# Low-profile digital steering servo for RC drift cars

**Who needs it and why**
- Owners of 1/10 rear-wheel-drive drift cars. The steering reverses constantly, and front wheels hit kerbs.
- It will carry our own label. We run our own component lines and toolroom, so new tooling is fine where 10,000 servos a year can carry it.
- Middle-priced: cost matters, but not ahead of steering feel.

**Performance**
- Stall torque 0.88 N m at 7.4 V; 0.3 N m in continuous use.
- 60° in 0.09 s at 7.4 V, unloaded.
- ±45° for command pulses of 1 to 2 ms, with hard ends beyond that.
- Supply 6.0 to 7.4 V from the car's receiver.

**What it must fit**
- Chassis opening 41.3 x 20.7 mm, with a relief at the output end for the lead.
- Four M3 screws with washers on a 49.5 x 10 mm pattern.
- Output axis on the long centreline, 11.2 mm from the middle of the pattern.
- At most 20 mm below the mounting face, and 15 mm above it to the tip of the shaft.
- Standard 25-tooth output spline, 5.9 mm across, with an M3 screw.
- Standard three-way JR servo plug.

**In the box**
- Servo, steering horn, screw and lock washer, together under 45 g.
- The horn takes a steering rod at 15 mm or more from the axis, and a push of 53 N at its outermost hole.

**Environment and service**
- Indoor and dry outdoor tracks, 0 to 40 °C, with dust and tyre debris. Waterproofing is not asked for.
- An owner can open it with a small screwdriver and change worn gears.

**Design reasoning**

**What torque and speed leave open**

The two ratings fix the gear ratio almost by themselves. A coreless can 15 mm across and 12 mm long turns 30,000 rpm at 7.4 V and stalls at 5.4 mN m. Behind about 0.35 Ω of bridge, shunt and lead, that drops to 4.9 mN m. 60° in 0.09 s is 667°/s, or 111 rpm, so the ratio can't exceed 30,000 / 111 = 270. Four greased spur stages at about 94% each pass about 77%, so 0.88 N m needs at least 0.88 / (0.0049 x 0.77) = 233. I take 252: a ratio of 267 would leave only 1% of the speed for drag, and a greased train takes more.

Three stages would be cheaper. With a last stage of 2.67, though, the other two must give 9.7 each: a 10-tooth pinion and a 97-tooth wheel, 29 mm across at module 0.3, in a case 20 mm wide. So there are four: 10:54, 11:51 and 13:49 at module 0.3, then 15:40 at module 0.4.

**Two axes that want the same place**

The motor stands upright at the end away from the output. Lying down, it would make the case about 30 mm high. That still fits the limit, but it needs a crown gear on the fastest stage, with its depth set by moulded seats. Upright, all gears are plain spurs and the case is 27.1 mm high.

The wheels share three axes in line: the output at x = 11.2, a centre pin at 0.2 and a second pin at -9.1. The motor's axis falls at -9.44, so the second pin would run into the motor's pinion. Moving them apart sideways needs 2.9 mm between axes (1.92 mm of pinion tip plus 1 mm of pin). The second wheel can shift about 0.8 mm before it meets the wall and the motor 1.1 mm, which isn't enough.

Instead, a hood moulded on the deck covers the motor's pinion and carries the second pin on top. The second wheel is shaped like a hat and turns round the hood with 0.3 mm of room. The first wheel reaches in through the hood's open front.

**The output shaft**

At stall the output teeth carry 0.88 / 0.008 = 110 N, and the rod pushes 53 N at the horn's outer hole, 16.5 mm out. The horn's top face is 8.6 mm above the middle of the upper bearing, and the bearings are only 6.4 mm apart. With both forces in the worst direction, the upper bearing gets about 150 N and the lower 160 N. An MR106 (6 x 10 x 2.5) bears 220 N at rest, and a 618/5 (5 x 11 x 3) bears 280 N.

The lower bearing sits inside the output gear and stands on a hollow post of the deck, which saves height and lets the position sensor's shaft come up through the middle. The post's wall is 0.9 mm. 160 N acting 1.5 mm above its shoulder gives about 24 MPa; the notch of its sharp corner has still to be worked out.

The sensor is a 5 kΩ potentiometer under the deck, in line with the output. A magnetic sensor wouldn't wear, but its magnet would sit inside a steel gear and a steel bearing. A small nylon key grips the potentiometer's blade without play.

A peg on the output wheel meets two cupped posts in the top cover at ±90°. At stall it pushes with 0.88 / 0.0058 = 152 N. The controller has to keep short of the stops.

**Gear materials follow the load**

The output teeth see 110 / (2.9 x 0.4) = 95 MPa before form and notch factors, and I estimate 400 MPa at the roots. That rules out plastic, and aluminium too under loads that repeat. The output gear is 42CrMo4, metal injection moulded, because wheel, spline, stop peg and key pocket then come in one shot. Its two bearing seats are ground afterwards.

The third wheel is also 42CrMo4, at an estimated 330 MPa at the roots and 1,360 MPa on the flanks, where 1,500 MPa would dent them. 9% is too little on an estimate, so the wheel has to be made wider or harder. It is hobbed from bar bought already quenched and tempered, so no quench distorts its hole. The first two wheels carry far less, so they are 7075-T6, hard anodised, which saves about 2 g over steel. Their teeth are cut 0.025 mm thin to leave room for the coat.

The three compound pinions are 16MnCr5, hobbed and case hardened. Each pinion's teeth run on, shortened, through a matching broached hole in its wheel, so torque passes by shape and not by friction. The motor's pinion is brass.

The compound gears run on two hardened pins of 1.99 mm. On the centre pin, the output's 110 N and 48 N from the third wheel's teeth push the same way; in a span of 8.2 mm they give about 255 N mm, or 330 MPa, where hardened bearing steel yields above 1,500 MPa. Brass bushes spread the pins' load into the plastic; only the second pin's foot is pressed straight into the hood.

A 42-tooth output wheel would give more reduction in the last stage, but it would leave 0.4 mm of end wall. With 40 teeth and a scallop in the wall, 0.8 mm is left.

**The case and what is in the bottom**

The case is three mouldings in PA6-GF30, with 0.6° of draft. An aluminium middle piece would carry heat away better, but weighs twice as much for the same shape and needs machining. The seams lie at 4.7 and 15.4 mm, with locating lips. Four 2 x 20 mm screws pass up from below and form their threads in the top cover. The tabs are 2.5 mm thick, and their underside is 17.8 mm above the base. The coves at their roots are R0.4 above but R0.2 below, where R0.4 would spread to 41.6 mm, too wide for the chassis opening. At stall the rod's 53 N acts 15.7 mm above the mounting face, so each screw holds 53 x 15.7 / 20 = 42 N, 4.35 mm from the root. That bends half a tab with 17 MPa, or about 36 MPa with the notch of an R0.2 cove; damp PA6-GF30 breaks at about 100 MPa.

The board lies flat beside the motor, shut in between posts and ribs. It carries the controller, a MOSFET bridge and a current shunt. Two wires go to the motor and three to the potentiometer, with enough slack to solder them with the board beside the case. None crosses a moving joint. The lead leaves through a rubber grommet squeezed in the lower seam.

**Putting it together**

The deck gets its bush, then the potentiometer from below. The first gear slides in sideways under the hood, and both pins go down. The motor comes up from below and is screwed from above. Then the second gear, the output gear and the third gear drop in, and the top cover closes over them with its bushes and bearing already pressed in. Board, grommet and lead go in last, under the bottom cover.

For service, the horn comes off and four screws release the top cover. Its bushes and bearing are push fits on pins and shaft, so it lifts off by hand and the gears come out.

**Check against the brief**

- Stall torque: to be tested. It needs 71% efficiency from a train estimated at 77%, and the estimate may be out by that much. Efficiency and drag must both be measured on a greased train.
- Speed: to be tested. 30,000 / 252 is 119 rpm, or 60° in 0.084 s. Against the 111 rpm needed, that leaves 7% for drag, or 0.33 mN m at the motor. Starting from rest costs more; the rotor's inertia has to be known.
- Continuous 0.3 N m: met by estimate when holding, missed when moving. Holding takes 0.3 / 252 = 1.2 mN m, or 0.51 A and 0.83 W, for an estimated rise of 56 K, to 96 °C on a day of 40 °C; moving against it takes about 0.66 A, or 1.4 W and 134 °C. Warm copper's extra resistance makes these about 120 and 200 °C, where the winding allows 155 °C. A plastic case has no heat sink, so the motor needs a metal one. I set the controller's limit for a stall of more than a second at 0.6 A, but warm copper makes that about 160 °C, so it has to drop.
- Hard ends: not shown. The stops are at ±90°, but their posts have to be worked out for 152 N and for a hit at full speed.
- ±45° for 1 to 2 ms: to be tested. The pulse scale is set in the controller, whose program is still to be written.
- Supply: to be tested with the finished board at 6.0 and 7.4 V; 60° takes about 0.10 s at 6 V, before drag.
- Chassis opening: met at nominal size. The body is 40.8 x 20.2 mm, and the coves under the tabs spread to 40.8 + 0.4 = 41.2 mm at the very top. The 0.1 mm left has to cover moulding tolerance and swelling, still to be worked out. The grommet stands 3.8 mm out into the relief.
- Height: met, 17.8 mm of 20 below the mounting face and 13.3 mm of 15 above it.
- Screw pattern, output position, spline and plug: met, with slots at 49.5 x 10 mm, the axis at 11.2 mm, 25 teeth at 5.9 mm with M3, and three JR sockets.
- Mass: met by estimate, 39 g of 45 with horn, screw and washer.
- Horn: met, with its outer holes at 16.5 mm and about 25 MPa in the arm at 53 N, where acetal yields at about 60.
- Dust, and 0 to 40 °C: to be tested. The seams have lips but no seals.
- Gear changes: met for the output gear and the three compound gears; missed for the motor's pinion, which is pressed on and changes with the motor. The motor's wires must plug into the board instead of being soldered, so that an owner can fit motor and pinion as one spare; a plug for 2.1 A and room for it on the board have to be found, and that spare costs more than a gear. The model that follows doesn't have the plug, and this holds up its release.
- Cost: not costed. Tools and parts have to be priced for 10,000 a year.
- Kerb hits and constant reversing: not shown. Teeth, post and tabs have to be worked out for a kerb's push, once measured, and for fatigue.

Three more weak spots stay open. Free play adds up to about 0.96° at the output, or 0.28 mm at the outer hole, because each mesh has backlash and the compound gears run on plain pins with clearance. The buyer has still to say whether that feels right. The horn's inner holes raise the rod force: at 7.5 mm a full stall puts about 300 N on the upper bearing, above its 220 N, and at 10.5 mm it is right at the limit. The horn has to lose its two inner holes. And the end wall beside the output wheel is only 0.8 mm thick, and has to be shown to fill and hold.

design.py (build123d, millimetres) builds the pieces and their assembly, and ends with product, the parts list, where each made piece names the folder of its shop programs. Its other words: bodies: what moves as one, the first standing still; joins: how the copies of a body hold; joints: a tree, each at 0 in the pose drawn; stops: copies that meet at the end of a range; couples: gears, screws, belts and cables; cables: drawn only; order: each copy with the way it comes from, and how far; show: about six seconds of the product at work; beside: lies by the product; yearly: how many are made in a year; spec: the ratings, loads, sizes and flows of such a product; drives: what moves each axis; tools: tool points with their payload. Part 1 of 2:

FILE: design.py
"""Low-profile digital steering servo with metal gears, and the horn, screw and washer that come with it."""
from math import acos, atan, copysign, cos, degrees, hypot, pi, radians, sin, tan

from build123d import *


# Case. Heights are from the underside; the three pieces of the case are built at their heights.
CASE_L, CASE_W, CASE_H, CASE_R = 40.8, 20.2, 27.1, 1.8
LOW_SEAM, TOP_SEAM, SEAM_EDGE = 4.7, 15.4, 0.2
DRAFT = 0.6
WALL, COVER_WALL, FLOOR = 1.45, 1.2, 1.1
LIP_W, LIP_H, LIP_PLAY, LIP_ROOM = 0.8, 0.8, 0.05, 0.15
SKIRT = 0.7  # the bottom cover's rim outside the lip
LEAD_IN, SMALL_LEAD_IN = 0.3, 0.2
RIB, INSIDE_R = 1.0, 0.4
SCREW_X, SCREW_Y = 18.1, 7.8
SCREW_D, SCREW_L, SCREW_HEAD_D, SCREW_HEAD_H = 2, 20, 4, 1.45
SCREW_THREAD_L, SCREW_HOLE, SCREW_PILOT, SCREW_PILOT_TOP = 8, 2.2, 1.7, 22.2
CORNER_R, CORNER_RUN = 2.0, 4  # bosses round the case screws, and their run out into the walls
RECESS_R, RECESS_H, BASE_BEVEL_END, BASE_BEVEL_SIDE = 2.5, 1.5, 1.4, 0.6

# Mounting tabs: the standard servo pattern, 49.5 x 10, for M3 screws
TAB_L, TAB_Z, TAB_T, TAB_R, TAB_ROOT_R, TAB_UNDER_R = 54.5, 17.8, 2.5, 2.2, 0.4, 0.2  # the coves underneath must enter the chassis opening
SLOT_PITCH_X, SLOT_PITCH_Y, SLOT_D, SLOT_MOUTH, SLOT_EDGE_R = 49.5, 10, 4.6, 2.4, 0.3
TAB_RIB_L, TAB_RIB_W, TAB_RIB_H = 49.2, 1.2, 1.0

# Roof and pad of the top cover
OUTPUT_X = 11.2
RIDGE_Z, RIDGE_R, ROOF_FRONT_Z, ROOF_BACK_Z, ROOF_EDGE_R = 25.9, 2, 23.4, 24.1, 0.25
PAD_TOP, PAD_FOOT, PAD_EDGE_R, PAD_ROOT_R = 26.85, 23.3, 0.3, 0.2
PAD_BACK_X, PAD_STEP_X, PAD_HALF_W, PAD_CORNER_R, PAD_NOSE_R, PAD_STEP_R = -14.2, 8.8, 9.2, 3.0, 6.9, 0.5
PAD_SPREAD_END, PAD_SPREAD_NOSE, PAD_SPREAD_SIDE = 1.3, 1.0, 0.5  # how much wider its foot is
RING_D, SHAFT_HOLE = 10.2, 6.3
LABEL_X, LABEL_L, LABEL_W, LABEL_R, LABEL_T, LABEL_PLAY, FRAME_W = -3.7, 16, 12, 1, 0.2, 0.1, 1
DIMPLE_D, DIMPLE_H = 2, 0.3

# Gear train: module, pinion teeth, wheel teeth, the pinion's profile shift (the wheel has its negative), what comes off the wheel's teeth
PRESSURE_ANGLE, BACKLASH = 20, 0.02  # backlash comes off each tooth
ANODISE_ROOM = 0.025  # the hard coat grows by so much on a tooth of the two aluminium wheels
STAGE_1 = (0.3, 10, 54, 0.4, 2 * BACKLASH + ANODISE_ROOM)
STAGE_2 = (0.3, 11, 51, 0.4, BACKLASH + ANODISE_ROOM)
STAGE_3 = (0.3, 13, 49, 0.4, BACKLASH)
STAGE_4 = (0.4, 15, 40, 0.5, BACKLASH)
MOTOR_MESH_ROOM = 0.04  # the motor stands so much further from wheel 1, for its play and the scatter of the moulded seats
GEAR_ROOM, GEAR_EDGE, TIGHT = 0.2, 0.1, 0.03


def centres(stage):
    return stage[0] * (stage[1] + stage[2]) / 2


def ratio(stage):
    return stage[2] / stage[1]


def pinion_of(stage):
    return stage[0], stage[1], stage[3], BACKLASH


def wheel_of(stage):
    return stage[0], stage[2], -stage[3], stage[4]


def tip_r(gear):
    return gear[0] * (gear[1] / 2 + 1 + gear[2])


def root_r(gear):
    return gear[0] * (gear[1] / 2 - 1.25 + gear[2])


CENTRE_X = OUTPUT_X - centres(STAGE_4)
SECOND_X = CENTRE_X - centres(STAGE_3)
MOTOR_X = CENTRE_X - centres(STAGE_1) - MOTOR_MESH_ROOM
DECK_Z, DECK_TOP = 13.8, TOP_SEAM
WHEEL_1_Z, WHEEL_1_T = 15.7, 0.9
WHEEL_2_Z, WHEEL_2_T = 16.95, 1.1
WHEEL_3_Z, WHEEL_3_T = 21.7, 1.6
WHEEL_4_Z, WHEEL_4_T = 18.5, 2.9
WHEEL_4_FILLET = 0.2  # at the roots of its moulded teeth; the other gears get theirs from the hob
HAT_D, HAT_BORE, HAT_TOP, HAT_T = 9.4, 7.7, 21.3, 1.1
HOOD_R, HOOD_UNDER, HOOD_SHOULDER_Z, HOOD_TOP, HOOD_TOP_R, HOOD_RIB_TOP = 3.55, 17.3, 18.5, 20.1, 2.0, 16.7
PINION_1_Z, PINION_3_Z, PINION_TOP = 15.5, 18.35, 23.5
STUB_1_D, STUB_2_D, STUB_3_D = 3.6, 4.2, 6.3  # the shortened teeth that carry a wheel
MOTOR_PINION_Z, MOTOR_PINION_L, MOTOR_PINION_BORE = 14.8, 2.2, 1.48
BUSH_BORE, PIN_D, PIN_FLOAT = 2, 1.99, 0.2  # a push fit, so that the cover lifts off and gear 1 can be changed
GEAR_BORE = PIN_D + 0.03  # a running fit on the same plain pin, with room for the quench; the output has 0.96 degrees of backlash in all
PIN_SEAT_D, PIN_SEAT_H = PIN_D - 0.02, 2  # the second pin is pressed into the hood
BUSH_D, BUSH_L, BUSH_SEAT_D, BUSH_BOSS_D, BUSH_FLOOR, BUSH_PROUD = 3.2, 2, 3.17, 5.4, 0.8, 0.1
TOP_BUSH_Z, CENTRE_PIN_Z = PINION_TOP + PIN_FLOAT, PINION_1_Z - BUSH_L
CENTRE_PIN_L = TOP_BUSH_Z + BUSH_L - CENTRE_PIN_Z - PIN_FLOAT
SECOND_PIN_L = TOP_BUSH_Z + BUSH_L - (HOOD_TOP - PIN_SEAT_H) - PIN_FLOAT

# Output gear. Spline: the 25T servo standard, 5.9 across, for an M3 screw
SHAFT_TOP, SPLINE_Z, SPLINE_D, SPLINE_EDGE = 31.1, 26.9, 5.9, 0.45
SPLINE_TEETH, SPLINE_ROOT_D, SPLINE_LAND = 25, 5.2, 0.12
MOUTH_D, MOUTH_SINK_D, MOUTH_H = 3.2, 4.2, 1.1
THREAD_D, THREAD_PITCH, THREAD_L, TAP_DRILL = 3, 0.5, 7.6, 2.5  # depth
UPPER_BEARING, UPPER_BEARING_Z = (6, 10, 2.5), 23.65  # MR106: bore, outside, width; it bears 220 N at rest and gets 150 at stall
LOWER_BEARING, LOWER_BEARING_Z = (5, 11, 3), 17.0  # 618/5; it bears 280 N at rest and gets 160 at stall
SHOULDER_D, HUB_D, RING_RELIEF, OUTPUT_FLOAT = 6.6, 13, 0.15, 0.15
SHOULDER_Z = UPPER_BEARING_Z - OUTPUT_FLOAT
JOURNAL_D, POST_JOURNAL_D = UPPER_BEARING[0] - 0.01, LOWER_BEARING[0] - 0.01  # push fits, so that the cover and the gear lift off by hand
UPPER_RELIEF_D, LOWER_RELIEF_D, UPPER_BOSS_D = 8.8, 9.6, 12.4
UPPER_SEAT_D, LOWER_SEAT_D = UPPER_BEARING[1] - 0.05, LOWER_BEARING[1] - 0.012  # tight in nylon, and N7 in steel
POST_D, POST_STEP_Z, POST_SHOULDER_D, POST_BORE = 7.6, 16.6, 6.2, 3.2  # the deck's post under the lower bearing
STOP_D, STOP_R, STOP_TOP, TRAVEL = 1.8, 5.8, 23.3, 90  # the stop peg on the output wheel
STOP_POST_L, STOP_POST_W, STOP_SEAT, STOP_ROOM = 4, 2.4, 0.5, 0.25  # each post lies along the peg's push, and cups it
KEY_L, KEY_W, KEY_H, KEY_TIGHT, KEY_TOP = 5, 3, 1.8, 0.04, 22.0
KEY_SLOT_PLAY, KEY_RIB_R, KEY_RIB_PITCH, KEY_RIB_BITE = 0.2, 0.3, 1.7, 0.04  # four crush ribs grip the potentiometer's blade

# Motor, potentiometer and board
MOTOR_D, MOTOR_L, MOTOR_SHAFT_D, MOTOR_NOSE_D, MOTOR_NOSE_H, MOTOR_EDGE = 15, 12, 1.5, 4, 0.7, 0.4
MOTOR_PLAY, MOTOR_GRIP_Z, MOTOR_WALL_HALF = 0.02, 8.5, 5.6
MOTOR_HOLE_R, MOTOR_HOLE_ANGLE, MOTOR_HOLE_L = 5.5, 120, 2.2
MOTOR_SCREW_D, MOTOR_SCREW_L, MOTOR_SCREW_HOLE, MOTOR_SCREW_SINK_D, MOTOR_SCREW_SINK = 1.6, 3, 1.8, 3.6, 0.3
LUG_Y, LUG_X0, LUG_X1, LUG_W, LUG_T = 2.6, 3, 8.7, 1.2, 0.3  # the lugs stand out beside the can, where there is room for their joints
POT_L, POT_W, POT_H, POT_COLLAR_D, POT_COLLAR_H = 9.5, 8.4, 4.5, 5, 1
POT_EAR_Y, POT_EAR_W, POT_EAR_T, POT_BOSS_D, POT_PILOT, POT_PILOT_L = 6, 3.1, 1.0, 3.4, 1.45, 4.5
POT_SHAFT_D, POT_BLADE, POT_BLADE_L, POT_SHAFT_TOP = 3, 1.2, 2, 21.8
POT_TAG_PITCH, POT_TAG_L, POT_TAG_W, POT_TAG_T, POT_TAG_Z = 2.5, 1.5, 0.9, 0.3, 0.6
POT_SCREW_D, POT_SCREW_L = 1.7, 5
POT_Z = DECK_Z - POT_H
BOARD_X0, BOARD_X1, BOARD_W, BOARD_Z, BOARD_T, BOARD_R, BOARD_PLAY = -0.6, 17.7, 16.9, 3.1, 0.8, 0.6, 0.15
BOARD_TOP = BOARD_Z + BOARD_T
CLAMP_XS, CLAMP_Y, BOARD_POST_Y, BOARD_POST_L = (1.0, OUTPUT_X), 7.9, 8.0, 1.6  # ribs and posts that shut in the board's edges
LEAD_PADS = [(14.6, -2), (14.6, 0), (14.6, 2)]  # minus, plus, signal
POT_PADS = [(1.4, -6.8), (1.4, -5.3), (1.4, -3.8)]  # 3.3 V, wiper, ground
MOTOR_PADS = [(5, 0.1), (5, 3.7)]

# Lead, grommet and plug (JR servo plug, 3 sockets at 2.54)
WIRE_D, WIRE_PITCH, LEAD_Z = 1.1, 1.12, 4.5
MOTOR_WIRE_D, POT_WIRE_D = 0.9, 0.6
GROMMET_H, GROMMET_COLLAR, GROMMET_L, GROMMET_TIP_H, GROMMET_R = 3.5, 0.8, 3.8, 2.7, 0.5
GROMMET_W, GROMMET_NECK_H, GROMMET_FLANGE = 6.2, 2.9, 0.9
GROMMET_SQUEEZE = 0.3  # the neck is so much higher than its notch: the covers squeeze the rubber 17% on to the lead
NOTCH_W, NOTCH_H = GROMMET_W - GROMMET_H + GROMMET_NECK_H, GROMMET_NECK_H - GROMMET_SQUEEZE
PLUG_L, PLUG_W, PLUG_BACK_W, PLUG_H, PLUG_NOSE_L, PLUG_PITCH, PLUG_KEY = 14, 7.7, 8.2, 2.6, 9.0, 2.54, 0.5
PLUG_WINDOW_X, PLUG_FINGER_X, PLUG_ROOT_X, PLUG_FINGER_W, PLUG_SKIN = 5.4, 6.7, 10.2, 1.7, 0.5
PLUG_MOUTH, PLUG_MOUTH_SINK, CONTACT_W, CONTACT_X, CONTACT_L = 0.9, 1.6, 1.6, 0.8, 11

# Horn, screw and washer
HORN_R, HORN_TIP_R, HORN_ROOT_W, HORN_ROOT_X, HORN_CROTCH_R, HORN_T, HORN_H, HORN_EDGE_R = 19.5, 2.3, 8.2, 7.2, 1.8, 2, 5.9, 0.3
HORN_ARMS, HORN_BLEND_R = 4, 4
HORN_HOLE_D, HORN_HOLE_R, HORN_HOLE_PITCH, HORN_HOLES = 1.5, 7.5, 3, 4
HORN_WELL_D, HORN_WELL_H, HORN_RING_D, HORN_GROOVE_D, HORN_GROOVE_H, HORN_RIB, HORN_RIBS, HORN_BORE = 6.2, 1.4, 7.3, 9.2, 1.0, 0.6, 8, 3.2
HORN_HUB_D, HORN_HUB_ROOT, HORN_SOCKET_H, HORN_SOCKET_LEAD, HORN_TIGHT = 8.8, 0.6, 3.5, 0.6, 0.02  # a light press on the spline
HORN_SCREW = (THREAD_D, 8, 5, 2.2)  # thread, length, head, head height
WASHER_D, WASHER_BORE, WASHER_ROOT_D, WASHER_T, WASHER_TEETH, WASHER_GAP, WASHER_SET = 6, 3.2, 4.6, 0.4, 6, 0.6, 0.3

# Where the loose things lie: x, y, angle
HORN_AT = (5.4, -33.9, 46.7)
WASHER_AT = (-17.5, -24.8, 22)
HORN_SCREW_AT = (-18.8, -34.4, 25)
PLUG_AT = (-50.1, 22.3, -7)

UP = (Align.CENTER, Align.CENTER, Align.MIN)
DOWN = (Align.CENTER, Align.CENTER, Align.MAX)
SLOPE = tan(radians(DRAFT))
CORNERS = [(sx * SCREW_X, sy * SCREW_Y) for sx in (-1, 1) for sy in (-1, 1)]
MOTOR_HOLES = [(MOTOR_HOLE_R * cos(radians(a)), MOTOR_HOLE_R * sin(radians(a))) for a in (MOTOR_HOLE_ANGLE, -MOTOR_HOLE_ANGLE)]
WHEEL_1_ROOM = tip_r(wheel_of(STAGE_1)) + GEAR_ROOM


def above(z):
    """A sketch plane at height z that extrudes upward."""
    return Plane.XY.offset(z)


def below(z):
    """A sketch plane at height z that extrudes downward."""
    return Plane((0, 0, z), x_dir=(1, 0, 0), z_dir=(0, 0, -1))


def polar(r, angle):
    return r * cos(angle), r * sin(angle)


def at_height(edges, z):
    return edges.filter_by(lambda e: abs(e.bounding_box().min.Z - z) < 0.001 and abs(e.bounding_box().max.Z - z) < 0.001)


def corner_blocks(r):
    """Four blocks that fill the case's corners, each rounded with radius r about its screw."""
    with BuildSketch(mode=Mode.PRIVATE) as blocks:
        with GridLocations(2 * SCREW_X + CORNER_RUN, 2 * SCREW_Y + CORNER_RUN, 2, 2):
            RectangleRounded(2 * r + CORNER_RUN, 2 * r + CORNER_RUN, r)
    return blocks.sketch


def case_outline(inset=0.0, corner=None):
    """The case's plan, inset all round; with corner, less bosses of that radius round the four screws."""
    with BuildSketch(mode=Mode.PRIVATE) as plan:
        RectangleRounded(CASE_L - 2 * inset, CASE_W - 2 * inset, max(CASE_R - inset, 0.3))
        if corner:
            add(corner_blocks(corner), mode=Mode.SUBTRACT)
    return plan.sketch


def pocket(inset, corner, plane, depth, rounded=False):
    """A drafted room inside the case's walls and corner bosses; rounded: with a radius round its floor."""
    with BuildPart(mode=Mode.PRIVATE) as room:
        with BuildSketch(plane):
            add(case_outline(inset))
        extrude(amount=depth, taper=DRAFT)
        for x, y in CORNERS:
            for along, r in ((0, corner), (depth, corner + depth * SLOPE)):
                with BuildSketch(plane.offset(along)):
                    with Locations((x + copysign(CORNER_RUN / 2, x), y + copysign(CORNER_RUN / 2, y))):
                        RectangleRounded(2 * r + CORNER_RUN, 2 * r + CORNER_RUN, r)
            loft(ruled=True, mode=Mode.SUBTRACT)
        if rounded:
            fillet(at_height(room.edges(), plane.offset(depth).origin.Z), INSIDE_R)
    return room.part


def tooth_flank(gear, tip=None, grow=0.0):
    """Radius and half tooth angle at the root, and at three points up an involute flank. grow moves the outline outward."""
    module, teeth, shift, thinning = gear
    alpha, pitch_r = radians(PRESSURE_ANGLE), module * teeth / 2
    base, root, tip = pitch_r * cos(alpha), root_r(gear) + grow, (tip or tip_r(gear)) + grow
    thick = module * (pi / 2 + 2 * shift * tan(alpha)) - thinning + 2 * grow / cos(alpha)
    start = max(base, root)
    involute = lambda a: tan(a) - a
    half = lambda r: thick / (2 * pitch_r) + involute(alpha) - involute(acos(min(base / r, 1)))
    return [(root, half(start))] + [(r, half(r)) for r in (start, (start + tip) / 2, tip)]


def toothed(gear, tip=None, grow=0.0):
    """The outline of a spur gear, with a tooth on +X."""
    foot, *flank = tooth_flank(gear, tip, grow)
    step = 2 * pi / gear[1]
    with BuildSketch(mode=Mode.PRIVATE) as outline:
        with BuildLine():
            for middle in (k * step for k in range(gear[1])):
                for side in (-1, 1):
                    points = [polar(r, middle + side * half) for r, half in flank]
                    ThreePointArc(*points)
                    if flank[0][0] > foot[0]:
                        Line(polar(foot[0], middle + side * foot[1]), points[0])
                ThreePointArc(*[polar(flank[-1][0], middle + side * flank[-1][1]) for side in (-1, 0, 1)])
                ThreePointArc(*[polar(foot[0], middle + a) for a in (foot[1], step / 2, step - foot[1])])
        make_face()
    return outline.sketch


def serration(grow=0.0):
    """The corners of the spline's section: straight flanks, with a land at tip and root."""
    step, tip, root = 2 * pi / SPLINE_TEETH, SPLINE_D / 2 + grow, SPLINE_ROOT_D / 2 + grow
    at_tip, at_root = (SPLINE_LAND + grow) / 2 / tip, step / 2 - (SPLINE_LAND - grow) / 2 / root
    return [polar(r, k * step + a) for k in range(SPLINE_TEETH) for r, a in ((root, -at_root), (tip, -at_tip), (tip, at_tip), (root, at_root))]


def turned(profile):
    """A solid of revolution about Z from its half section, as (radius, z)."""
    with BuildPart(mode=Mode.PRIVATE) as solid:
        with BuildSketch(Plane.XZ):
            Polygon(*profile, align=None)
        revolve(axis=Axis.Z)
    return solid.part


def seat(d, depth, lead=LEAD_IN):
    """A blind bore from z = 0 upward, with its lead-in."""
    return turned([(0, 0), (d / 2 + lead, 0), (d / 2, lead), (d / 2, depth), (0, depth)])


# ---- Case

def under_roof(drop=0.0):
    """All that lies under the two slopes of the roof, lowered by drop."""
    half, reach = CASE_L / 2, CASE_L / 2 + 1
    front = RIDGE_Z + (ROOF_FRONT_Z - RIDGE_Z) * (reach - OUTPUT_X) / (half - OUTPUT_X)
    back = RIDGE_Z + (ROOF_BACK_Z - RIDGE_Z) * (reach + OUTPUT_X) / (half + OUTPUT_X)
    with BuildPart(mode=Mode.PRIVATE) as wedge:
        with BuildSketch(Plane.XZ) as side:
            Polygon((-reach, 0), (reach, 0), (reach, front - drop), (OUTPUT_X, RIDGE_Z - drop), (-reach, back - drop), align=None)
            fillet(side.vertices().sort_by(Axis.Y)[-1], RIDGE_R - drop)
        extrude(amount=CASE_W, both=True)
    return wedge.part


def pad_outline(spread):
    """The pad's plan: spread 0 at its top, 1 at its foot."""
    back, step = PAD_BACK_X - spread * PAD_SPREAD_END, PAD_STEP_X + spread * PAD_SPREAD_SIDE
    with BuildSketch(mode=Mode.PRIVATE) as plan:
        with Locations(((back + step) / 2, 0)):
            Rectangle(step - back, 2 * (PAD_HALF_W + spread * PAD_SPREAD_SIDE))
        with Locations(Location((OUTPUT_X, 0, 0), 180)):
            Circle(PAD_NOSE_R + spread * PAD_SPREAD_NOSE)
        fillet(plan.vertices().group_by(Axis.X)[1], PAD_STEP_R)
        fillet(plan.vertices().group_by(Axis.X)[0], PAD_CORNER_R + spread * PAD_SPREAD_SIDE)
    return plan.sketch


def tabs():
    """Both mounting tabs with their slots, and the coves that blend them into the end walls."""
    top = TAB_Z + TAB_T
    with BuildPart(mode=Mode.PRIVATE) as plate:
        with Locations((0, 0, TAB_Z)):
            Box(TAB_L + 2, CASE_W + 2, TAB_T, align=UP)
        ways = ((above(TAB_Z), TAB_T + 1), (below(TAB_Z), 1))
        for plane, high in ways:
            with BuildSketch(plane):
                add(case_outline(0.02))
            extrude(amount=high, taper=DRAFT)
        for z, r in ((top, TAB_ROOT_R), (TAB_Z, TAB_UNDER_R)):
            fillet(at_height(plate.edges(), z).filter_by(lambda e: abs(e.center().X) < CASE_L / 2 and abs(e.center().Y) < CASE_W / 2), r)
        with BuildPart(mode=Mode.INTERSECT):
            for plane, high in ways:
                with BuildSketch(plane):
                    RectangleRounded(TAB_L, CASE_W, TAB_R)
                extrude(amount=high, taper=DRAFT)
        with BuildSketch(above(TAB_Z)):
            with GridLocations(SLOT_PITCH_X, SLOT_PITCH_Y, 2, 2):
                Circle(SLOT_D / 2)
            with GridLocations(TAB_L, SLOT_PITCH_Y, 2, 2):
                Rectangle(TAB_L - SLOT_PITCH_X, SLOT_MOUTH)
        extrude(amount=TAB_T + 1, mode=Mode.SUBTRACT)
        mouths = plate.edges().filter_by(GeomType.LINE).filter_by(lambda e: abs(e.center().X) > TAB_L / 2 - 0.1 and e.bounding_box().size.Z > 2)
        fillet(mouths.filter_by(lambda e: abs(abs(e.center().Y) - SLOT_PITCH_Y / 2) < SLOT_MOUTH / 2 + 0.1), SLOT_EDGE_R)
    return plate.part


def gear_room():
    """The inside of the top cover."""
    ceiling, bearing_top = PAD_TOP - COVER_WALL, UPPER_BEARING_Z + UPPER_BEARING[2]
    with BuildPart(mode=Mode.PRIVATE) as room:
        add(pocket(COVER_WALL, CORNER_R, above(TOP_SEAM), RIDGE_Z - TOP_SEAM))
        add(under_roof(COVER_WALL), mode=Mode.INTERSECT)
        with BuildSketch(above(PAD_FOOT - 1)):  # up into the pad
            with Locations(((PAD_BACK_X + PAD_STEP_X) / 2 - 0.2, 0)):
                RectangleRounded(PAD_STEP_X - PAD_BACK_X - COVER_WALL, 2 * (PAD_HALF_W - COVER_WALL) + 0.4, PAD_CORNER_R - 0.8)
        extrude(amount=ceiling - PAD_FOOT + 1, taper=2)
        with BuildSketch(above(TOP_SEAM)):  # the output wheel runs in a scallop of the end wall
            with Locations((OUTPUT_X, 0)):
                Circle(tip_r(wheel_of(STAGE_4)) + GEAR_ROOM)
        extrude(amount=WHEEL_3_Z - TOP_SEAM, taper=DRAFT)
        with BuildSketch(above(WHEEL_3_Z)):  # the stop peg's track
            with Locations((OUTPUT_X, 0)):
                Circle(STOP_R + STOP_D / 2 + STOP_ROOM)
        extrude(amount=UPPER_BEARING_Z - WHEEL_3_Z, taper=DRAFT)
        with BuildSketch(below(ceiling)):  # bearing boss
            with Locations((OUTPUT_X, 0)):
                Circle(UPPER_BOSS_D / 2)
            with Locations((OUTPUT_X, 0)):
                Rectangle(2 * (OUTPUT_X - PAD_STEP_X + COVER_WALL), UPPER_BOSS_D + 1.5)
        extrude(amount=ceiling - UPPER_BEARING_Z, mode=Mode.SUBTRACT)
        with BuildSketch(below(ceiling)):  # bosses for the two bushes, and a rib that ties them together
            with Locations((CENTRE_X, 0), (SECOND_X, 0)):
                Circle(BUSH_BOSS_D / 2)
            with Locations(((SECOND_X + OUTPUT_X) / 2, 0)):
                Rectangle(OUTPUT_X - SECOND_X, RIB)
        extrude(amount=ceiling - TOP_BUSH_Z - BUSH_PROUD, mode=Mode.SUBTRACT)
        with BuildSketch(below(ceiling)):  # the two posts that stop the output
            with Locations((OUTPUT_X, STOP_R), (OUTPUT_X, -STOP_R)):
                with Locations((STOP_SEAT - STOP_D / 2 - STOP_POST_L / 2, 0)):
                    Rectangle(STOP_POST_L, STOP_POST_W)
                Circle(STOP_D / 2, mode=Mode.SUBTRACT)
        extrude(amount=ceiling - WHEEL_3_Z, mode=Mode.SUBTRACT)
        with Locations((OUTPUT_X, 0, 0)):
            bore, mouth = UPPER_SEAT_D / 2, UPPER_SEAT_D / 2 + LEAD_IN
            add(turned([(0, WHEEL_3_Z - 1), (mouth, WHEEL_3_Z - 1), (mouth, UPPER_BEARING_Z), (bore, UPPER_BEARING_Z + LEAD_IN), (bore, bearing_top),
                        (UPPER_RELIEF_D / 2, bearing_top), (UPPER_RELIEF_D / 2, bearing_top + RING_RELIEF), (0, bearing_top + RING_RELIEF)]))
        with Locations((CENTRE_X, 0, TOP_BUSH_Z + BUSH_PROUD), (SECOND_X, 0, TOP_BUSH_Z + BUSH_PROUD)):
            add(seat(BUSH_SEAT_D, BUSH_L - BUSH_PROUD))
    return room.part


def make_top_cover():
    with BuildPart() as cover:
        with BuildSketch(above(TAB_Z)):
            add(case_outline())
        extrude(amount=CASE_H - TAB_Z, taper=DRAFT)
        add(under_roof(), mode=Mode.INTERSECT)
        fillet(cover.edges().filter_by(lambda e: e.bounding_box().min.Z > PAD_FOOT and e.bounding_box().size.Y < CASE_W - 1), ROOF_EDGE_R)
        roof = cover.part
        with BuildPart() as pad:
            with BuildSketch(above(PAD_FOOT)):
                add(pad_outline(1))
            with BuildSketch(above(PAD_TOP)):
                add(pad_outline(0))
            loft(ruled=True)
            fillet(at_height(pad.edges(), PAD_TOP), PAD_EDGE_R)
        fillet(new_edges(roof, pad.part, combined=cover.part), PAD_ROOT_R)
        add(tabs())
        with BuildSketch(below(TAB_Z)):
            add(case_outline())
        extrude(amount=TAB_Z - TOP_SEAM, taper=DRAFT)
        with BuildSketch(above(TAB_Z + TAB_T)):
            SlotOverall(TAB_RIB_L, TAB_RIB_W)
        extrude(amount=TAB_RIB_H, taper=2)
        with BuildSketch(above(PAD_TOP)):  # ring round the shaft, and the label's frame
            with Locations((OUTPUT_X, 0)):
                Circle(RING_D / 2)
            with Locations((LABEL_X, 0)):
                RectangleRounded(LABEL_L + 2 * FRAME_W, LABEL_W + 2 * FRAME_W, LABEL_R + FRAME_W)
                RectangleRounded(LABEL_L, LABEL_W, LABEL_R, mode=Mode.SUBTRACT)
        extrude(amount=CASE_H - PAD_TOP)
        with Locations((0, 0, PAD_TOP)):
            Cylinder(DIMPLE_D / 2, DIMPLE_H, align=DOWN, mode=Mode.SUBTRACT)
        add(gear_room(), mode=Mode.SUBTRACT)
        with Locations((OUTPUT_X, 0, CASE_H)):
            Cylinder(SHAFT_HOLE / 2, 2, align=DOWN, mode=Mode.SUBTRACT)
        with Locations(*[(x, y, TOP_SEAM) for x, y in CORNERS]):  # pilot holes
            depth = SCREW_PILOT_TOP - TOP_SEAM
            add(turned([(0, 0), (SCREW_HOLE / 2, 0), (SCREW_HOLE / 2, 1), (SCREW_PILOT / 2, 1 + LEAD_IN), (SCREW_PILOT / 2, depth), (0, depth)]), mode=Mode.SUBTRACT)
    return cover.part


def grommet_notch():
    with BuildPart(mode=Mode.PRIVATE) as notch:
        with BuildSketch(Plane((CASE_L / 2 + 1, 0, LEAD_Z), x_dir=(0, 1, 0), z_dir=(1, 0, 0))):
            RectangleRounded(NOTCH_W, NOTCH_H, GROMMET_R)
        extrude(amount=-3)
    return notch.part


def hood_opening():
    """The way through the deck under the hood: the motor's nose sits in its back, and wheel 1 reaches in at its front."""
    with BuildPart(mode=Mode.PRIVATE) as opening:
        with BuildSketch(above(DECK_Z)):
            with Locations((SECOND_X, 0)):
                Circle(HOOD_R)
            with Locations((CENTRE_X, 0)):
                Rectangle(2 * WHEEL_1_ROOM, CASE_W, mode=Mode.INTERSECT)
            with Locations((MOTOR_X, 0)):
                Circle(MOTOR_NOSE_D / 2 + MOTOR_PLAY)
        extrude(amount=HOOD_UNDER - DECK_Z)
    return opening.part


def motor_room():
    """The inside of the middle case, under the deck."""
    depth, pocket_r = DECK_Z - LOW_SEAM, MOTOR_D / 2 + MOTOR_PLAY
    grip = DECK_Z - MOTOR_GRIP_Z
    with BuildPart(mode=Mode.PRIVATE) as room:
        add(pocket(WALL, CORNER_R, above(LOW_SEAM), depth, rounded=True))
        with BuildSketch(below(DECK_Z)):  # curved wall in front of the motor
            with Locations((MOTOR_X, 0)):
                Circle(pocket_r + RIB + 0.1)
        ring = extrude(amount=grip, taper=DRAFT, mode=Mode.PRIVATE)
        wall_x = MOTOR_X + (pocket_r ** 2 - MOTOR_WALL_HALF ** 2) ** 0.5
        add(split(ring, Plane.YZ.offset(wall_x + RIB / 2), mode=Mode.PRIVATE), mode=Mode.SUBTRACT)
        with BuildSketch(below(DECK_Z)):  # its wings, and three ribs round the can
            with Locations((wall_x + RIB / 2, 0), (MOTOR_X, 0)):
                Rectangle(RIB + 0.1, CASE_W)
        extrude(amount=grip, taper=DRAFT, mode=Mode.SUBTRACT)
        with BuildSketch(below(DECK_Z)):
            with Locations((MOTOR_X - pocket_r, 0)):
                Rectangle(MOTOR_D / 2, RIB + 0.1)
        extrude(amount=grip, taper=DRAFT, mode=Mode.SUBTRACT)
        with Locations((CENTRE_X, 0, DECK_Z)):  # floor under the centre bush
            Cylinder(BUSH_BOSS_D / 2, DECK_Z - CENTRE_PIN_Z + BUSH_FLOOR, align=DOWN, mode=Mode.SUBTRACT)
        with Locations((MOTOR_X, 0, 0)):
            mouth = pocket_r + grip * SLOPE
            add(turned([(0, MOTOR_GRIP_Z), (mouth + LEAD_IN, MOTOR_GRIP_Z), (mouth, MOTOR_GRIP_Z + LEAD_IN), (pocket_r, DECK_Z - LEAD_IN), (pocket_r - LEAD_IN, DECK_Z), (0, DECK_Z)]))
        for side in (-1, 1):  # bosses for the potentiometer, each tied to the side wall by a rib
            with BuildSketch(below(DECK_Z)):
                with Locations((OUTPUT_X, side * POT_EAR_Y)):
                    Circle(POT_BOSS_D / 2)
                with Locations((OUTPUT_X, side * (POT_EAR_Y + CASE_W / 2) / 2)):
                    Rectangle(RIB, CASE_W / 2 - POT_EAR_Y)
            extrude(amount=POT_H - POT_EAR_T, taper=DRAFT, mode=Mode.SUBTRACT)
    return room.part


def lip(plane, wall, opening):
    """A locating lip round the opening, with its lead-in, for a cover that has this wall."""
    with BuildPart(mode=Mode.PRIVATE) as rim:
        with BuildSketch(plane):
            add(case_outline(wall + LIP_PLAY, CORNER_R + LIP_PLAY))
        extrude(amount=LIP_H)
        chamfer(at_height(rim.edges(), plane.offset(LIP_H).origin.Z), LEAD_IN)
        with BuildSketch(plane):
            add(opening)
        extrude(amount=LIP_H, mode=Mode.SUBTRACT)
    return rim.part


def make_middle_case():
    with BuildPart() as case:
        with BuildSketch(above(LOW_SEAM)):
            add(case_outline())
        extrude(amount=TOP_SEAM - LOW_SEAM, taper=DRAFT)
        add(motor_room(), mode=Mode.SUBTRACT)
        add(lip(below(LOW_SEAM), SKIRT, case_outline(WALL)))  # into the bottom cover
        for x in CLAMP_XS:  # ribs over the board's edges
            with BuildSketch(below(DECK_Z)):
                with Locations((x, 0)):
                    with GridLocations(0, 2 * CLAMP_Y + RIB, 1, 2):
                        Rectangle(RIB + 0.2, RIB + 0.2)
            extrude(amount=DECK_Z - BOARD_TOP - BOARD_PLAY, taper=DRAFT)
        with BuildSketch(mode=Mode.PRIVATE) as deck:
            add(case_outline(COVER_WALL + LIP_PLAY + LIP_W, CORNER_R + LIP_PLAY + LIP_W))
            with Locations((CENTRE_X, 0)):
                Rectangle(2 * WHEEL_1_ROOM, CASE_W)
        add(lip(above(DECK_TOP), COVER_WALL, deck.sketch))  # into the top cover, open where wheel 1 passes
        with BuildSketch(above(DECK_TOP)):  # rib that braces the hood
            with Locations((CENTRE_X - WHEEL_1_ROOM, 0)):
                Rectangle(RIB + 0.2, CASE_W - 2 * COVER_WALL - LIP_W - LEAD_IN, align=(Align.MAX, Align.CENTER))
        extrude(amount=HOOD_RIB_TOP - DECK_TOP)
        with Locations((SECOND_X, 0, 0)):  # hood over the motor's pinion, which carries the second pin
            add(turned([(0, DECK_TOP), (HOOD_R, DECK_TOP), (HOOD_R, HOOD_UNDER), (HOOD_R - 0.05, HOOD_SHOULDER_Z), (HOOD_TOP_R, HOOD_TOP), (0, HOOD_TOP)]))
        add(hood_opening(), mode=Mode.SUBTRACT)
        with BuildPart():  # post for the lower bearing, flat beside wheel 1
            journal, top = POST_JOURNAL_D / 2, LOWER_BEARING_Z + LOWER_BEARING[2]
            with Locations((OUTPUT_X, 0, 0)):
                add(turned([(0, DECK_TOP), (POST_D / 2, DECK_TOP), (POST_D / 2 - 0.1, POST_STEP_Z), (POST_SHOULDER_D / 2, POST_STEP_Z), (POST_SHOULDER_D / 2, LOWER_BEARING_Z),
                            (journal, LOWER_BEARING_Z), (journal, top - LEAD_IN), (journal - LEAD_IN, top), (0, top)]))
            split(bisect_by=Plane.YZ.offset(CENTRE_X + WHEEL_1_ROOM))
        with Locations((OUTPUT_X, 0, DECK_Z)):  # the potentiometer's collar and shaft
            add(seat(POT_COLLAR_D + 0.1, POT_COLLAR_H + 0.1), mode=Mode.SUBTRACT)
            Cone(POST_BORE / 2 + 0.05, POST_BORE / 2 - 0.01, top - DECK_Z, align=UP, mode=Mode.SUBTRACT)
        with Locations(*[(OUTPUT_X, side * POT_EAR_Y, POT_Z + POT_EAR_T) for side in (-1, 1)]):
            add(seat(POT_PILOT, POT_PILOT_L, SMALL_LEAD_IN), mode=Mode.SUBTRACT)
        with Locations(below(DECK_TOP) * Pos(CENTRE_X, 0)):
            add(seat(BUSH_SEAT_D, BUSH_L - BUSH_PROUD), mode=Mode.SUBTRACT)
        with Locations(below(HOOD_TOP) * Pos(SECOND_X, 0)):
            add(seat(PIN_SEAT_D, PIN_SEAT_H), mode=Mode.SUBTRACT)
        with Locations(*[(MOTOR_X + x, y, DECK_Z) for x, y in MOTOR_HOLES]):
            Cylinder(MOTOR_SCREW_HOLE / 2, DECK_TOP - DECK_Z, align=UP, mode=Mode.SUBTRACT)
            with Locations((0, 0, DECK_TOP - DECK_Z)):
                Cylinder(MOTOR_SCREW_SINK_D / 2, MOTOR_SCREW_SINK, align=DOWN, mode=Mode.SUBTRACT)
        with Locations(*[(x, y, LOW_SEAM) for x, y in CORNERS]):
            Cone(SCREW_HOLE / 2 + 0.1, SCREW_HOLE / 2 - 0.01, TOP_SEAM - LOW_SEAM, align=UP, mode=Mode.SUBTRACT)
        add(grommet_notch(), mode=Mode.SUBTRACT)
    return case.part


def make_bottom_cover():
    step = RECESS_H + RIB
    with BuildPart() as cover:
        with BuildSketch(below(LOW_SEAM)):
            add(case_outline())
        extrude(amount=LOW_SEAM, taper=DRAFT)
        chamfer(at_height(cover.edges(), LOW_SEAM), SEAM_EDGE)  # the groove of the lower seam
        for plane, half, bevel in ((Plane.XZ, CASE_L / 2, BASE_BEVEL_END), (Plane.YZ, CASE_W / 2, BASE_BEVEL_SIDE)):  # bevels round the underside
            edge = half - (LOW_SEAM - RECESS_H) * SLOPE
            with BuildSketch(plane):
                for side in (-1, 1):
                    Polygon(*[(side * x, z) for x, z in ((edge - bevel, 0), (half, 0), (edge, RECESS_H))][::side], align=None)
            extrude(amount=CASE_L, both=True, mode=Mode.SUBTRACT)
        with BuildSketch():  # the corners are cut away for the screw heads
            add(corner_blocks(RECESS_R))
        extrude(amount=RECESS_H, mode=Mode.SUBTRACT)
        add(pocket(WALL, CORNER_R, below(LOW_SEAM), LOW_SEAM - step), mode=Mode.SUBTRACT)
        add(pocket(WALL + 0.1, RECESS_R + RIB, below(step), step - FLOOR, rounded=True), mode=Mode.SUBTRACT)
        with BuildSketch(below(LOW_SEAM)):  # rebate for the lip
            add(case_outline(SKIRT, CORNER_R))
        extrude(amount=LIP_H + LIP_ROOM, mode=Mode.SUBTRACT)
        with BuildSketch(above(FLOOR)):  # posts under the board
            with Locations(*[(x, side * BOARD_POST_Y) for x in CLAMP_XS for side in (-1, 1)]):
                Rectangle(RIB, BOARD_POST_L)
        extrude(amount=BOARD_Z - FLOOR)
        with BuildSketch(above(FLOOR)):  # stops at its back edge
            with Locations(*[(BOARD_X0 - BOARD_PLAY - RIB / 2, side * BOARD_POST_Y) for side in (-1, 1)]):
                Rectangle(RIB, BOARD_POST_L)
        extrude(amount=BOARD_TOP - FLOOR - 0.1)
        with Locations(*[(x, y, RECESS_H) for x, y in CORNERS]):
            Cone(SCREW_HOLE / 2, SCREW_HOLE / 2 + 0.04, LOW_SEAM - RECESS_H, align=UP, mode=Mode.SUBTRACT)
        add(grommet_notch(), mode=Mode.SUBTRACT)
    return cover.part


def make_label():
    with BuildPart() as label:
        with BuildSketch():
            RectangleRounded(LABEL_L - 2 * LABEL_PLAY, LABEL_W - 2 * LABEL_PLAY, LABEL_R - LABEL_PLAY)
        extrude(amount=LABEL_T)
    return label.part


def make_grommet():
    """About the lead's axis, X; the case's outer face is at x = 0."""
    step = GROMMET_W - GROMMET_H
    with BuildPart() as grommet:
        for x, length, high in ((-WALL - GROMMET_FLANGE, GROMMET_FLANGE - 0.02, GROMMET_H), (-WALL - 0.02, WALL + 0.02, GROMMET_NECK_H), (0, GROMMET_COLLAR, GROMMET_H)):
            with BuildSketch(Plane.YZ.offset(x)):
                RectangleRounded(high + step, high, GROMMET_R)
            extrude(amount=length)
        for x, high in ((GROMMET_COLLAR, GROMMET_H - 0.1), (GROMMET_L, GROMMET_TIP_H)):
            with BuildSketch(Plane.YZ.offset(x)):
                RectangleRounded(high + step, high, GROMMET_R)
        loft(ruled=True)
        with BuildSketch(Plane.YZ):
            SlotCenterToCenter(2 * WIRE_PITCH, WIRE_D)
        extrude(amount=GROMMET_L, both=True, mode=Mode.SUBTRACT)
    return grommet.part


def make_board():
    with BuildPart() as board:
        with BuildSketch() as plan:
            with Locations(((BOARD_X0 + BOARD_X1) / 2, 0)):
                Rectangle(BOARD_X1 - BOARD_X0, BOARD_W)
            add(case_outline(0, CORNER_R + BOARD_PLAY), mode=Mode.INTERSECT)
            fillet(plan.vertices().group_by(Axis.X)[0], BOARD_R)
        extrude(amount=BOARD_T)
    return board.part


# ---- Gears, each about its own axis with its lowest face on z = 0

def ring_profile(bore, outside, length, parted=False):
    """A ring with broken edges; parted: the bore has a lead-in below, and its upper edge is left as parted off."""
    r0, r1, e = bore / 2, outside / 2, GEAR_EDGE
    mouth, upper = (LEAD_IN, [(r0, length)]) if parted else (e, [(r0 + e, length), (r0, length - e)])
    return [(r0 + mouth, 0), (r1 - e, 0), (r1, e), (r1, length - e), (r1 - e, length), *upper, (r0, mouth)]


def pinion_profile(gear, stub_d, stub_l, length):
    """A pinion's blank: the stub that carries the wheel, then the full teeth. The stub's lead-in leaves a smooth ring as its thrust face."""
    bore, stub, tip, e = GEAR_BORE / 2, stub_d / 2, tip_r(gear), GEAR_EDGE
    return [(bore + e, 0), (stub - LEAD_IN, 0), (stub, LEAD_IN), (stub, stub_l), (tip, stub_l), (tip, length - e), (tip - e, length), (bore + e, length), (bore, length - e), (bore, e)]


PINION_1 = (pinion_of(STAGE_2), STUB_1_D, WHEEL_1_Z + WHEEL_1_T - PINION_1_Z, PINION_3_Z - PINION_1_Z)
PINION_2 = (pinion_of(STAGE_3), STUB_2_D, HAT_TOP - HOOD_TOP, PINION_TOP - HOOD_TOP)
PINION_3 = (pinion_of(STAGE_4), STUB_3_D, PINION_TOP - WHEEL_3_Z, PINION_TOP - PINION_3_Z)
HAT_H = HAT_TOP - WHEEL_2_Z


def cut_teeth(profile, gear):
    with BuildPart() as part:
        add(turned(profile))
        with BuildSketch():
            add(toothed(gear, tip_r(gear) + 0.03))
        extrude(amount=max(z for r, z in profile), mode=Mode.INTERSECT)
    return part.part


def make_motor_pinion():
    gear = pinion_of(STAGE_1)
    return cut_teeth(ring_profile(MOTOR_PINION_BORE, 2 * tip_r(gear), MOTOR_PINION_L, parted=True), gear)


def make_first_pinion():
    return cut_teeth(pinion_profile(*PINION_1), PINION_1[0])


def make_second_pinion():
    return cut_teeth(pinion_profile(*PINION_2), PINION_2[0])


def make_third_pinion():
    return cut_teeth(pinion_profile(*PINION_3), PINION_3[0])


def stub_hole(pinion):
    """The broached hole in a wheel, tight on its pinion's shortened teeth."""
    return toothed(pinion[0], pinion[1] / 2, grow=-TIGHT / 2)


def stub_mouth(pinion):
    """The countersink that leads the stub into that hole; the wheel's face is on z = 0."""
    r = root_r(pinion[0])
    return turned([(0, 0), (0, -2 * LEAD_IN), (r - LEAD_IN, -2 * LEAD_IN), (r + LEAD_IN, 0)])


def flat_wheel(stage, thick, pinion):
    with BuildPart() as wheel:
        with BuildSketch():
            add(toothed(wheel_of(stage)))
            add(stub_hole(pinion), mode=Mode.SUBTRACT)
        extrude(amount=thick)
        with Locations((0, 0, thick)):
            add(stub_mouth(pinion), mode=Mode.SUBTRACT)
    return wheel.part


def make_first_wheel():
    return flat_wheel(STAGE_1, WHEEL_1_T, PINION_1)


def make_third_wheel():
    return flat_wheel(STAGE_3, WHEEL_3_T, PINION_3)


def make_second_wheel():
    with BuildPart() as wheel:
        with BuildSketch():
            add(toothed(wheel_of(STAGE_2)))
        extrude(amount=WHEEL_2_T)
        Cylinder(HAT_D / 2, HAT_H, align=UP)
        chamfer(at_height(wheel.edges(), HAT_H), LEAD_IN)
        Cylinder(HAT_BORE / 2, HAT_H - HAT_T, align=UP, mode=Mode.SUBTRACT)
        with BuildSketch():
            add(stub_hole(PINION_2))
        extrude(amount=HAT_H, mode=Mode.SUBTRACT)
        with Locations((0, 0, HAT_H)):
            add(stub_mouth(PINION_2), mode=Mode.SUBTRACT)
    return wheel.part


def output_z(z):
    return z - LOWER_BEARING_Z


def make_output_gear():
    """Moulded in steel with its teeth, spline and stop peg, since the shop's hobs are too coarse for the spline"""
    top, wheel_z, seat_h = output_z(SHAFT_TOP), output_z(WHEEL_4_Z), LOWER_BEARING[2]
    journal, shoulder, spline_z = JOURNAL_D / 2, output_z(SHOULDER_Z), output_z(SPLINE_Z)
    with BuildPart() as gear:
        with BuildSketch(above(spline_z)):
            Polygon(*serration(), align=None)
        extrude(amount=top - spline_z)
        add(turned([(SPLINE_D / 2 - SPLINE_EDGE, top), (SPLINE_D / 2 + 0.1, top - SPLINE_EDGE - 0.1), (SPLINE_D / 2 + 0.1, top)]), mode=Mode.SUBTRACT)
        add(turned([(0, 0), (HUB_D / 2, 0), (HUB_D / 2, wheel_z), (SHOULDER_D / 2, wheel_z), (SHOULDER_D / 2, shoulder), (journal, shoulder),
                    (journal, spline_z - LEAD_IN), (SPLINE_D / 2 + 0.01, spline_z), (0, spline_z)]))
        with BuildSketch(above(wheel_z)) as teeth:
            add(toothed(wheel_of(STAGE_4)))
            fillet(teeth.vertices().group_by(lambda v: round(hypot(v.X, v.Y), 2))[0], WHEEL_4_FILLET)
        extrude(amount=WHEEL_4_T)
        with Locations((STOP_R, 0, wheel_z + WHEEL_4_T)):  # stop peg
            Cylinder(STOP_D / 2, STOP_TOP - WHEEL_4_Z - WHEEL_4_T, align=UP)
        chamfer(at_height(gear.edges(), output_z(STOP_TOP)), SMALL_LEAD_IN)
        add(seat(LOWER_SEAT_D, seat_h), mode=Mode.SUBTRACT)
        Cylinder(LOWER_RELIEF_D / 2, seat_h + RING_RELIEF, align=UP, mode=Mode.SUBTRACT)
        with BuildSketch():  # pocket for the key
            SlotOverall(KEY_L, KEY_W)
        extrude(amount=output_z(KEY_TOP), mode=Mode.SUBTRACT)
        sink = (MOUTH_SINK_D - MOUTH_D) / 2
        add(turned([(0, top), (MOUTH_SINK_D / 2, top), (MOUTH_D / 2, top - sink), (MOUTH_D / 2, top - MOUTH_H), (THREAD_D / 2, top - MOUTH_H - 0.06), (THREAD_D / 2, top - THREAD_L),
                    (TAP_DRILL / 2, top - THREAD_L), (TAP_DRILL / 2, 0), (0, 0)]), mode=Mode.SUBTRACT)
    return gear.part


def make_sensor_key():
    with BuildPart() as key:
        with BuildSketch():
            SlotOverall(KEY_L + KEY_TIGHT, KEY_W + KEY_TIGHT)
        extrude(amount=KEY_H)
        chamfer(at_height(key.edges(), KEY_H), LEAD_IN)
        Box(POT_SHAFT_D + KEY_SLOT_PLAY, POT_BLADE + KEY_SLOT_PLAY, KEY_H, align=UP, mode=Mode.SUBTRACT)
        chamfer(key.faces().sort_by(Axis.Z)[0].inner_wires()[0].edges(), SMALL_LEAD_IN)
        with GridLocations(KEY_RIB_PITCH, POT_BLADE + 2 * (KEY_RIB_R - KEY_RIB_BITE), 2, 2):
            add(turned([(0, SMALL_LEAD_IN), (KEY_RIB_R / 3, SMALL_LEAD_IN), (KEY_RIB_R, 2 * LEAD_IN), (KEY_RIB_R, KEY_H), (0, KEY_H)]))
    return key.part


def pin(d, length, edge):
    with BuildPart() as part:
        Cylinder(d / 2, length, align=UP)
        chamfer(part.edges().filter_by(GeomType.CIRCLE), edge)
    return part.part


def make_centre_pin():
    return pin(PIN_D, CENTRE_PIN_L, LEAD_IN)


def make_second_pin():
    return pin(PIN_D, SECOND_PIN_L, LEAD_IN)


def make_pin_bush():
    with BuildPart() as bush:
        add(turned(ring_profile(BUSH_BORE, BUSH_D, BUSH_L, parted=True)))
    return bush.part


# ---- Horn, standing on its hub

def horn_plan():
    tip_x = HORN_R - HORN_TIP_R
    run, rise = tip_x - HORN_ROOT_X, HORN_ROOT_W / 2
    lean = atan(rise / run) - (pi / 2 - acos(HORN_TIP_R / hypot(run, rise)))
    touch = (tip_x + HORN_TIP_R * sin(lean), HORN_TIP_R * cos(lean))
    with BuildSketch(mode=Mode.PRIVATE) as arm:
        with BuildLine():
            Polyline(touch, (HORN_ROOT_X, rise), (0, rise), (0, -rise), (HORN_ROOT_X, -rise), (touch[0], -touch[1]))
            ThreePointArc((touch[0], -touch[1]), (HORN_R, 0), touch)
        make_face()
    with BuildSketch(mode=Mode.PRIVATE) as plan:
        with PolarLocations(0, HORN_ARMS):
            add(arm.sketch)
        fillet(plan.vertices().filter_by(lambda v: abs(abs(v.X) - abs(v.Y)) < 0.01), HORN_CROTCH_R)
        fillet(plan.vertices().filter_by(lambda v: abs(max(abs(v.X), abs(v.Y)) - HORN_ROOT_X) < 0.01), HORN_BLEND_R)
    return plan.sketch

def make_horn():
    under = HORN_H - HORN_T
    with BuildPart() as horn:
        with BuildSketch(above(under)):
            add(horn_plan())
        extrude(amount=HORN_T)
        fillet(at_height(horn.edges(), HORN_H), HORN_EDGE_R)
        add(turned([(0, 0), (HORN_HUB_D / 2 - 0.3, 0), (HORN_HUB_D / 2 - 0.1, 0.2), (HORN_HUB_D / 2, under - HORN_HUB_ROOT), (HORN_HUB_D / 2 + HORN_HUB_ROOT, under), (0, under)]))
        with BuildSketch(above(under)):
            with PolarLocations(HORN_HOLE_R + HORN_HOLE_PITCH * (HORN_HOLES - 1) / 2, HORN_ARMS):
                with GridLocations(HORN_HOLE_PITCH, 0, HORN_HOLES, 1):
                    Circle(HORN_HOLE_D / 2)
        extrude(amount=HORN_T, mode=Mode.SUBTRACT)
        with BuildSketch(above(HORN_H)):  # ribbed groove round the screw's well
            Circle(HORN_GROOVE_D / 2)
            Circle(HORN_RING_D / 2, mode=Mode.SUBTRACT)
            with PolarLocations(HORN_RING_D / 2, HORN_RIBS):
                Rectangle(HORN_GROOVE_D - HORN_RING_D + 1, HORN_RIB, mode=Mode.SUBTRACT)
        extrude(amount=-HORN_GROOVE_H, mode=Mode.SUBTRACT)
        with Locations((0, 0, HORN_H)):
            CounterBoreHole(HORN_BORE / 2, HORN_WELL_D / 2, HORN_WELL_H)
        with BuildSketch():  # socket for the 25T spline
            Polygon(*serration(-HORN_TIGHT / 2), align=None)
        extrude(amount=HORN_SOCKET_H, mode=Mode.SUBTRACT)
        Cone(SPLINE_D / 2 + 0.1, SPLINE_D / 2 + 0.1 - HORN_SOCKET_LEAD, HORN_SOCKET_LEAD, align=UP, mode=Mode.SUBTRACT)
    return horn.part


# ---- Bought parts

def pan_screw(d, length, head_d, head_h):
    """A cross-recessed pan head screw with a blunt end."""
    tip, tip_l = 0.38 * d, 0.12 * d
    with BuildPart() as screw:
        with BuildSketch(Plane.XZ) as half:
            with BuildLine():
                Polyline((0, head_h), (0, -length), (tip, -length), (d / 2, tip_l - length), (d / 2, 0), (head_d / 2, 0), (head_d / 2, 0.4 * head_h))
                TangentArc((head_d / 2, 0.4 * head_h), (head_d / 2 - 0.4 * head_h, 0.9 * head_h), tangent=(0, 1))
                RadiusArc((head_d / 2 - 0.4 * head_h, 0.9 * head_h), (0, head_h), -1.6 * head_d)
            make_face()
        revolve(axis=Axis.Z)
        for plane in (Plane.XZ, Plane.YZ):
            with BuildSketch(plane):
                Polygon((-0.3 * head_d, head_h), (-0.08 * head_d, 0.25 * head_h), (0.08 * head_d, 0.25 * head_h), (0.3 * head_d, head_h), align=None)
            extrude(amount=0.065 * head_d, both=True, mode=Mode.SUBTRACT)
        with Locations((0, 0, 0.3 * head_h)):
            Cone(0.07 * head_d, 0.2 * head_d, 0.75 * head_h, align=UP, mode=Mode.SUBTRACT)
    return screw.part


def make_case_screw():
    return pan_screw(SCREW_D, SCREW_L, SCREW_HEAD_D, SCREW_HEAD_H)


def make_motor_screw():
    return pan_screw(MOTOR_SCREW_D, MOTOR_SCREW_L, 3.2, 1.3)


def make_sensor_screw():
    return pan_screw(POT_SCREW_D, POT_SCREW_L, 3.0, 1.2)


def make_horn_screw():
    return pan_screw(*HORN_SCREW)


def make_lock_washer():
    with BuildPart() as washer:
        add(turned([(WASHER_D / 2, 0), (WASHER_D / 2, WASHER_T), (WASHER_ROOT_D / 2, WASHER_T), (WASHER_BORE / 2, WASHER_T + WASHER_SET), (WASHER_BORE / 2, WASHER_SET), (WASHER_ROOT_D / 2 - 0.05, 0)]))
        with BuildSketch():
            with PolarLocations(WASHER_ROOT_D / 2, WASHER_TEETH):
                Polygon((0, -WASHER_GAP / 3), (0, WASHER_GAP / 3), (-1, WASHER_GAP * 0.7), (-1, -WASHER_GAP * 0.7), align=None)
        extrude(amount=WASHER_T + WASHER_SET, mode=Mode.SUBTRACT)
    return washer.part


def bearing_ring(bearing, outer):
    bore, outside, width = bearing
    parting = bore + 0.3 * (outside - bore)
    with BuildPart() as ring:
        add(turned(ring_profile(parting + 0.04, outside, width) if outer else ring_profile(bore, parting, width)))
    return ring.part


def make_motor():
    """The front face is on z = 0."""
    with BuildPart() as motor:
        Cylinder(MOTOR_D / 2, MOTOR_L, align=DOWN)
        chamfer(motor.edges().filter_by(GeomType.CIRCLE), MOTOR_EDGE)
        Cylinder(MOTOR_NOSE_D / 2, MOTOR_NOSE_H, align=UP)
        with Locations((0, 0, -MOTOR_L)):
            Cylinder(MOTOR_NOSE_D / 2, 0.4, align=DOWN)
            with Locations(*[((LUG_X0 + LUG_X1) / 2, side * LUG_Y) for side in (-1, 1)]):  # solder lugs
                Box(LUG_X1 - LUG_X0, LUG_W, LUG_T, align=DOWN)
        with Locations((0, 0, MOTOR_NOSE_H)):
            Cylinder(MOTOR_SHAFT_D / 2 + 0.015, MOTOR_L, align=DOWN, mode=Mode.SUBTRACT)
        with Locations(*MOTOR_HOLES):
            Cylinder(MOTOR_SCREW_D / 2, MOTOR_HOLE_L, align=DOWN, mode=Mode.SUBTRACT)
    return motor.part


def make_motor_shaft():
    with BuildPart() as shaft:
        with Locations((0, 0, MOTOR_NOSE_H - MOTOR_L)):
            add(pin(MOTOR_SHAFT_D, MOTOR_PINION_Z + MOTOR_PINION_L - DECK_Z + MOTOR_L - MOTOR_NOSE_H, 0.15))
    return shaft.part


def make_potentiometer():
    """The underside is on z = 0."""
    with BuildPart() as pot:
        with BuildSketch():
            RectangleRounded(POT_L, POT_W, 0.8)
        extrude(amount=POT_H)
        with BuildSketch():
            SlotCenterToCenter(2 * POT_EAR_Y, POT_EAR_W, rotation=90)
            with GridLocations(0, 2 * POT_EAR_Y, 1, 2):
                Circle(POT_SCREW_D / 2 + 0.1, mode=Mode.SUBTRACT)
        extrude(amount=POT_EAR_T)
        Cylinder(POT_COLLAR_D / 2, POT_H + POT_COLLAR_H, align=UP)
        with Locations((-(POT_L + POT_TAG_L) / 2, 0, POT_TAG_Z)):  # solder tags
            with GridLocations(0, POT_TAG_PITCH, 1, 3):
                Box(POT_TAG_L, POT_TAG_W, POT_TAG_T)
        with Locations((0, 0, 1)):
            Cylinder(POT_SHAFT_D / 2 + 0.02, POT_H + POT_COLLAR_H, align=UP, mode=Mode.SUBTRACT)
    return pot.part


def make_potentiometer_shaft():
    top = POT_SHAFT_TOP - POT_Z
    with BuildPart() as shaft:
        with Locations((0, 0, 1)):
            add(pin(POT_SHAFT_D, top - 1, 0.2))
        with Locations((0, 0, top)):
            with GridLocations(0, POT_BLADE + POT_SHAFT_D, 1, 2):
                Box(POT_SHAFT_D, POT_SHAFT_D, POT_BLADE_L, align=DOWN, mode=Mode.SUBTRACT)
    return shaft.part


def make_plug_housing():
    """Its mouths are at x = 0, and the wires leave toward +X."""
    along = (Align.MIN, Align.CENTER, Align.MIN)
    ways = [(k * PLUG_PITCH, PLUG_H / 2) for k in (-1, 0, 1)]
    with BuildPart() as plug:
        Box(PLUG_NOSE_L, PLUG_W, PLUG_H, align=along)
        chamfer(plug.edges().filter_by(Axis.X).group_by(Axis.Z)[0], PLUG_KEY)  # the key against a reversed plug
        with Locations((PLUG_NOSE_L, 0, 0)):
            Box(PLUG_L - PLUG_NOSE_L, PLUG_BACK_W, PLUG_H, align=along)
        with BuildSketch(Plane.YZ.offset(CONTACT_X)):
            with Locations(*ways):
                Rectangle(CONTACT_W + 0.04, CONTACT_W)
        extrude(amount=PLUG_L, mode=Mode.SUBTRACT)
        for way in ways:
            for x, size in ((0, PLUG_MOUTH_SINK), (CONTACT_X, PLUG_MOUTH)):
                with BuildSketch(Plane.YZ.offset(x)):
                    with Locations(way):
                        Rectangle(size, size)
            loft(mode=Mode.SUBTRACT)
        with BuildSketch(above(PLUG_H)):  # window, with three latch fingers
            with Locations((PLUG_WINDOW_X, 0)):
                Rectangle(PLUG_ROOT_X - PLUG_WINDOW_X, PLUG_BACK_W, align=along[:2])
            with Locations(*[(PLUG_FINGER_X, y) for y, z in ways]):
                Rectangle(PLUG_L, PLUG_FINGER_W, align=along[:2], mode=Mode.SUBTRACT)
        extrude(amount=-PLUG_SKIN - 0.3, mode=Mode.SUBTRACT)
    return plug.part
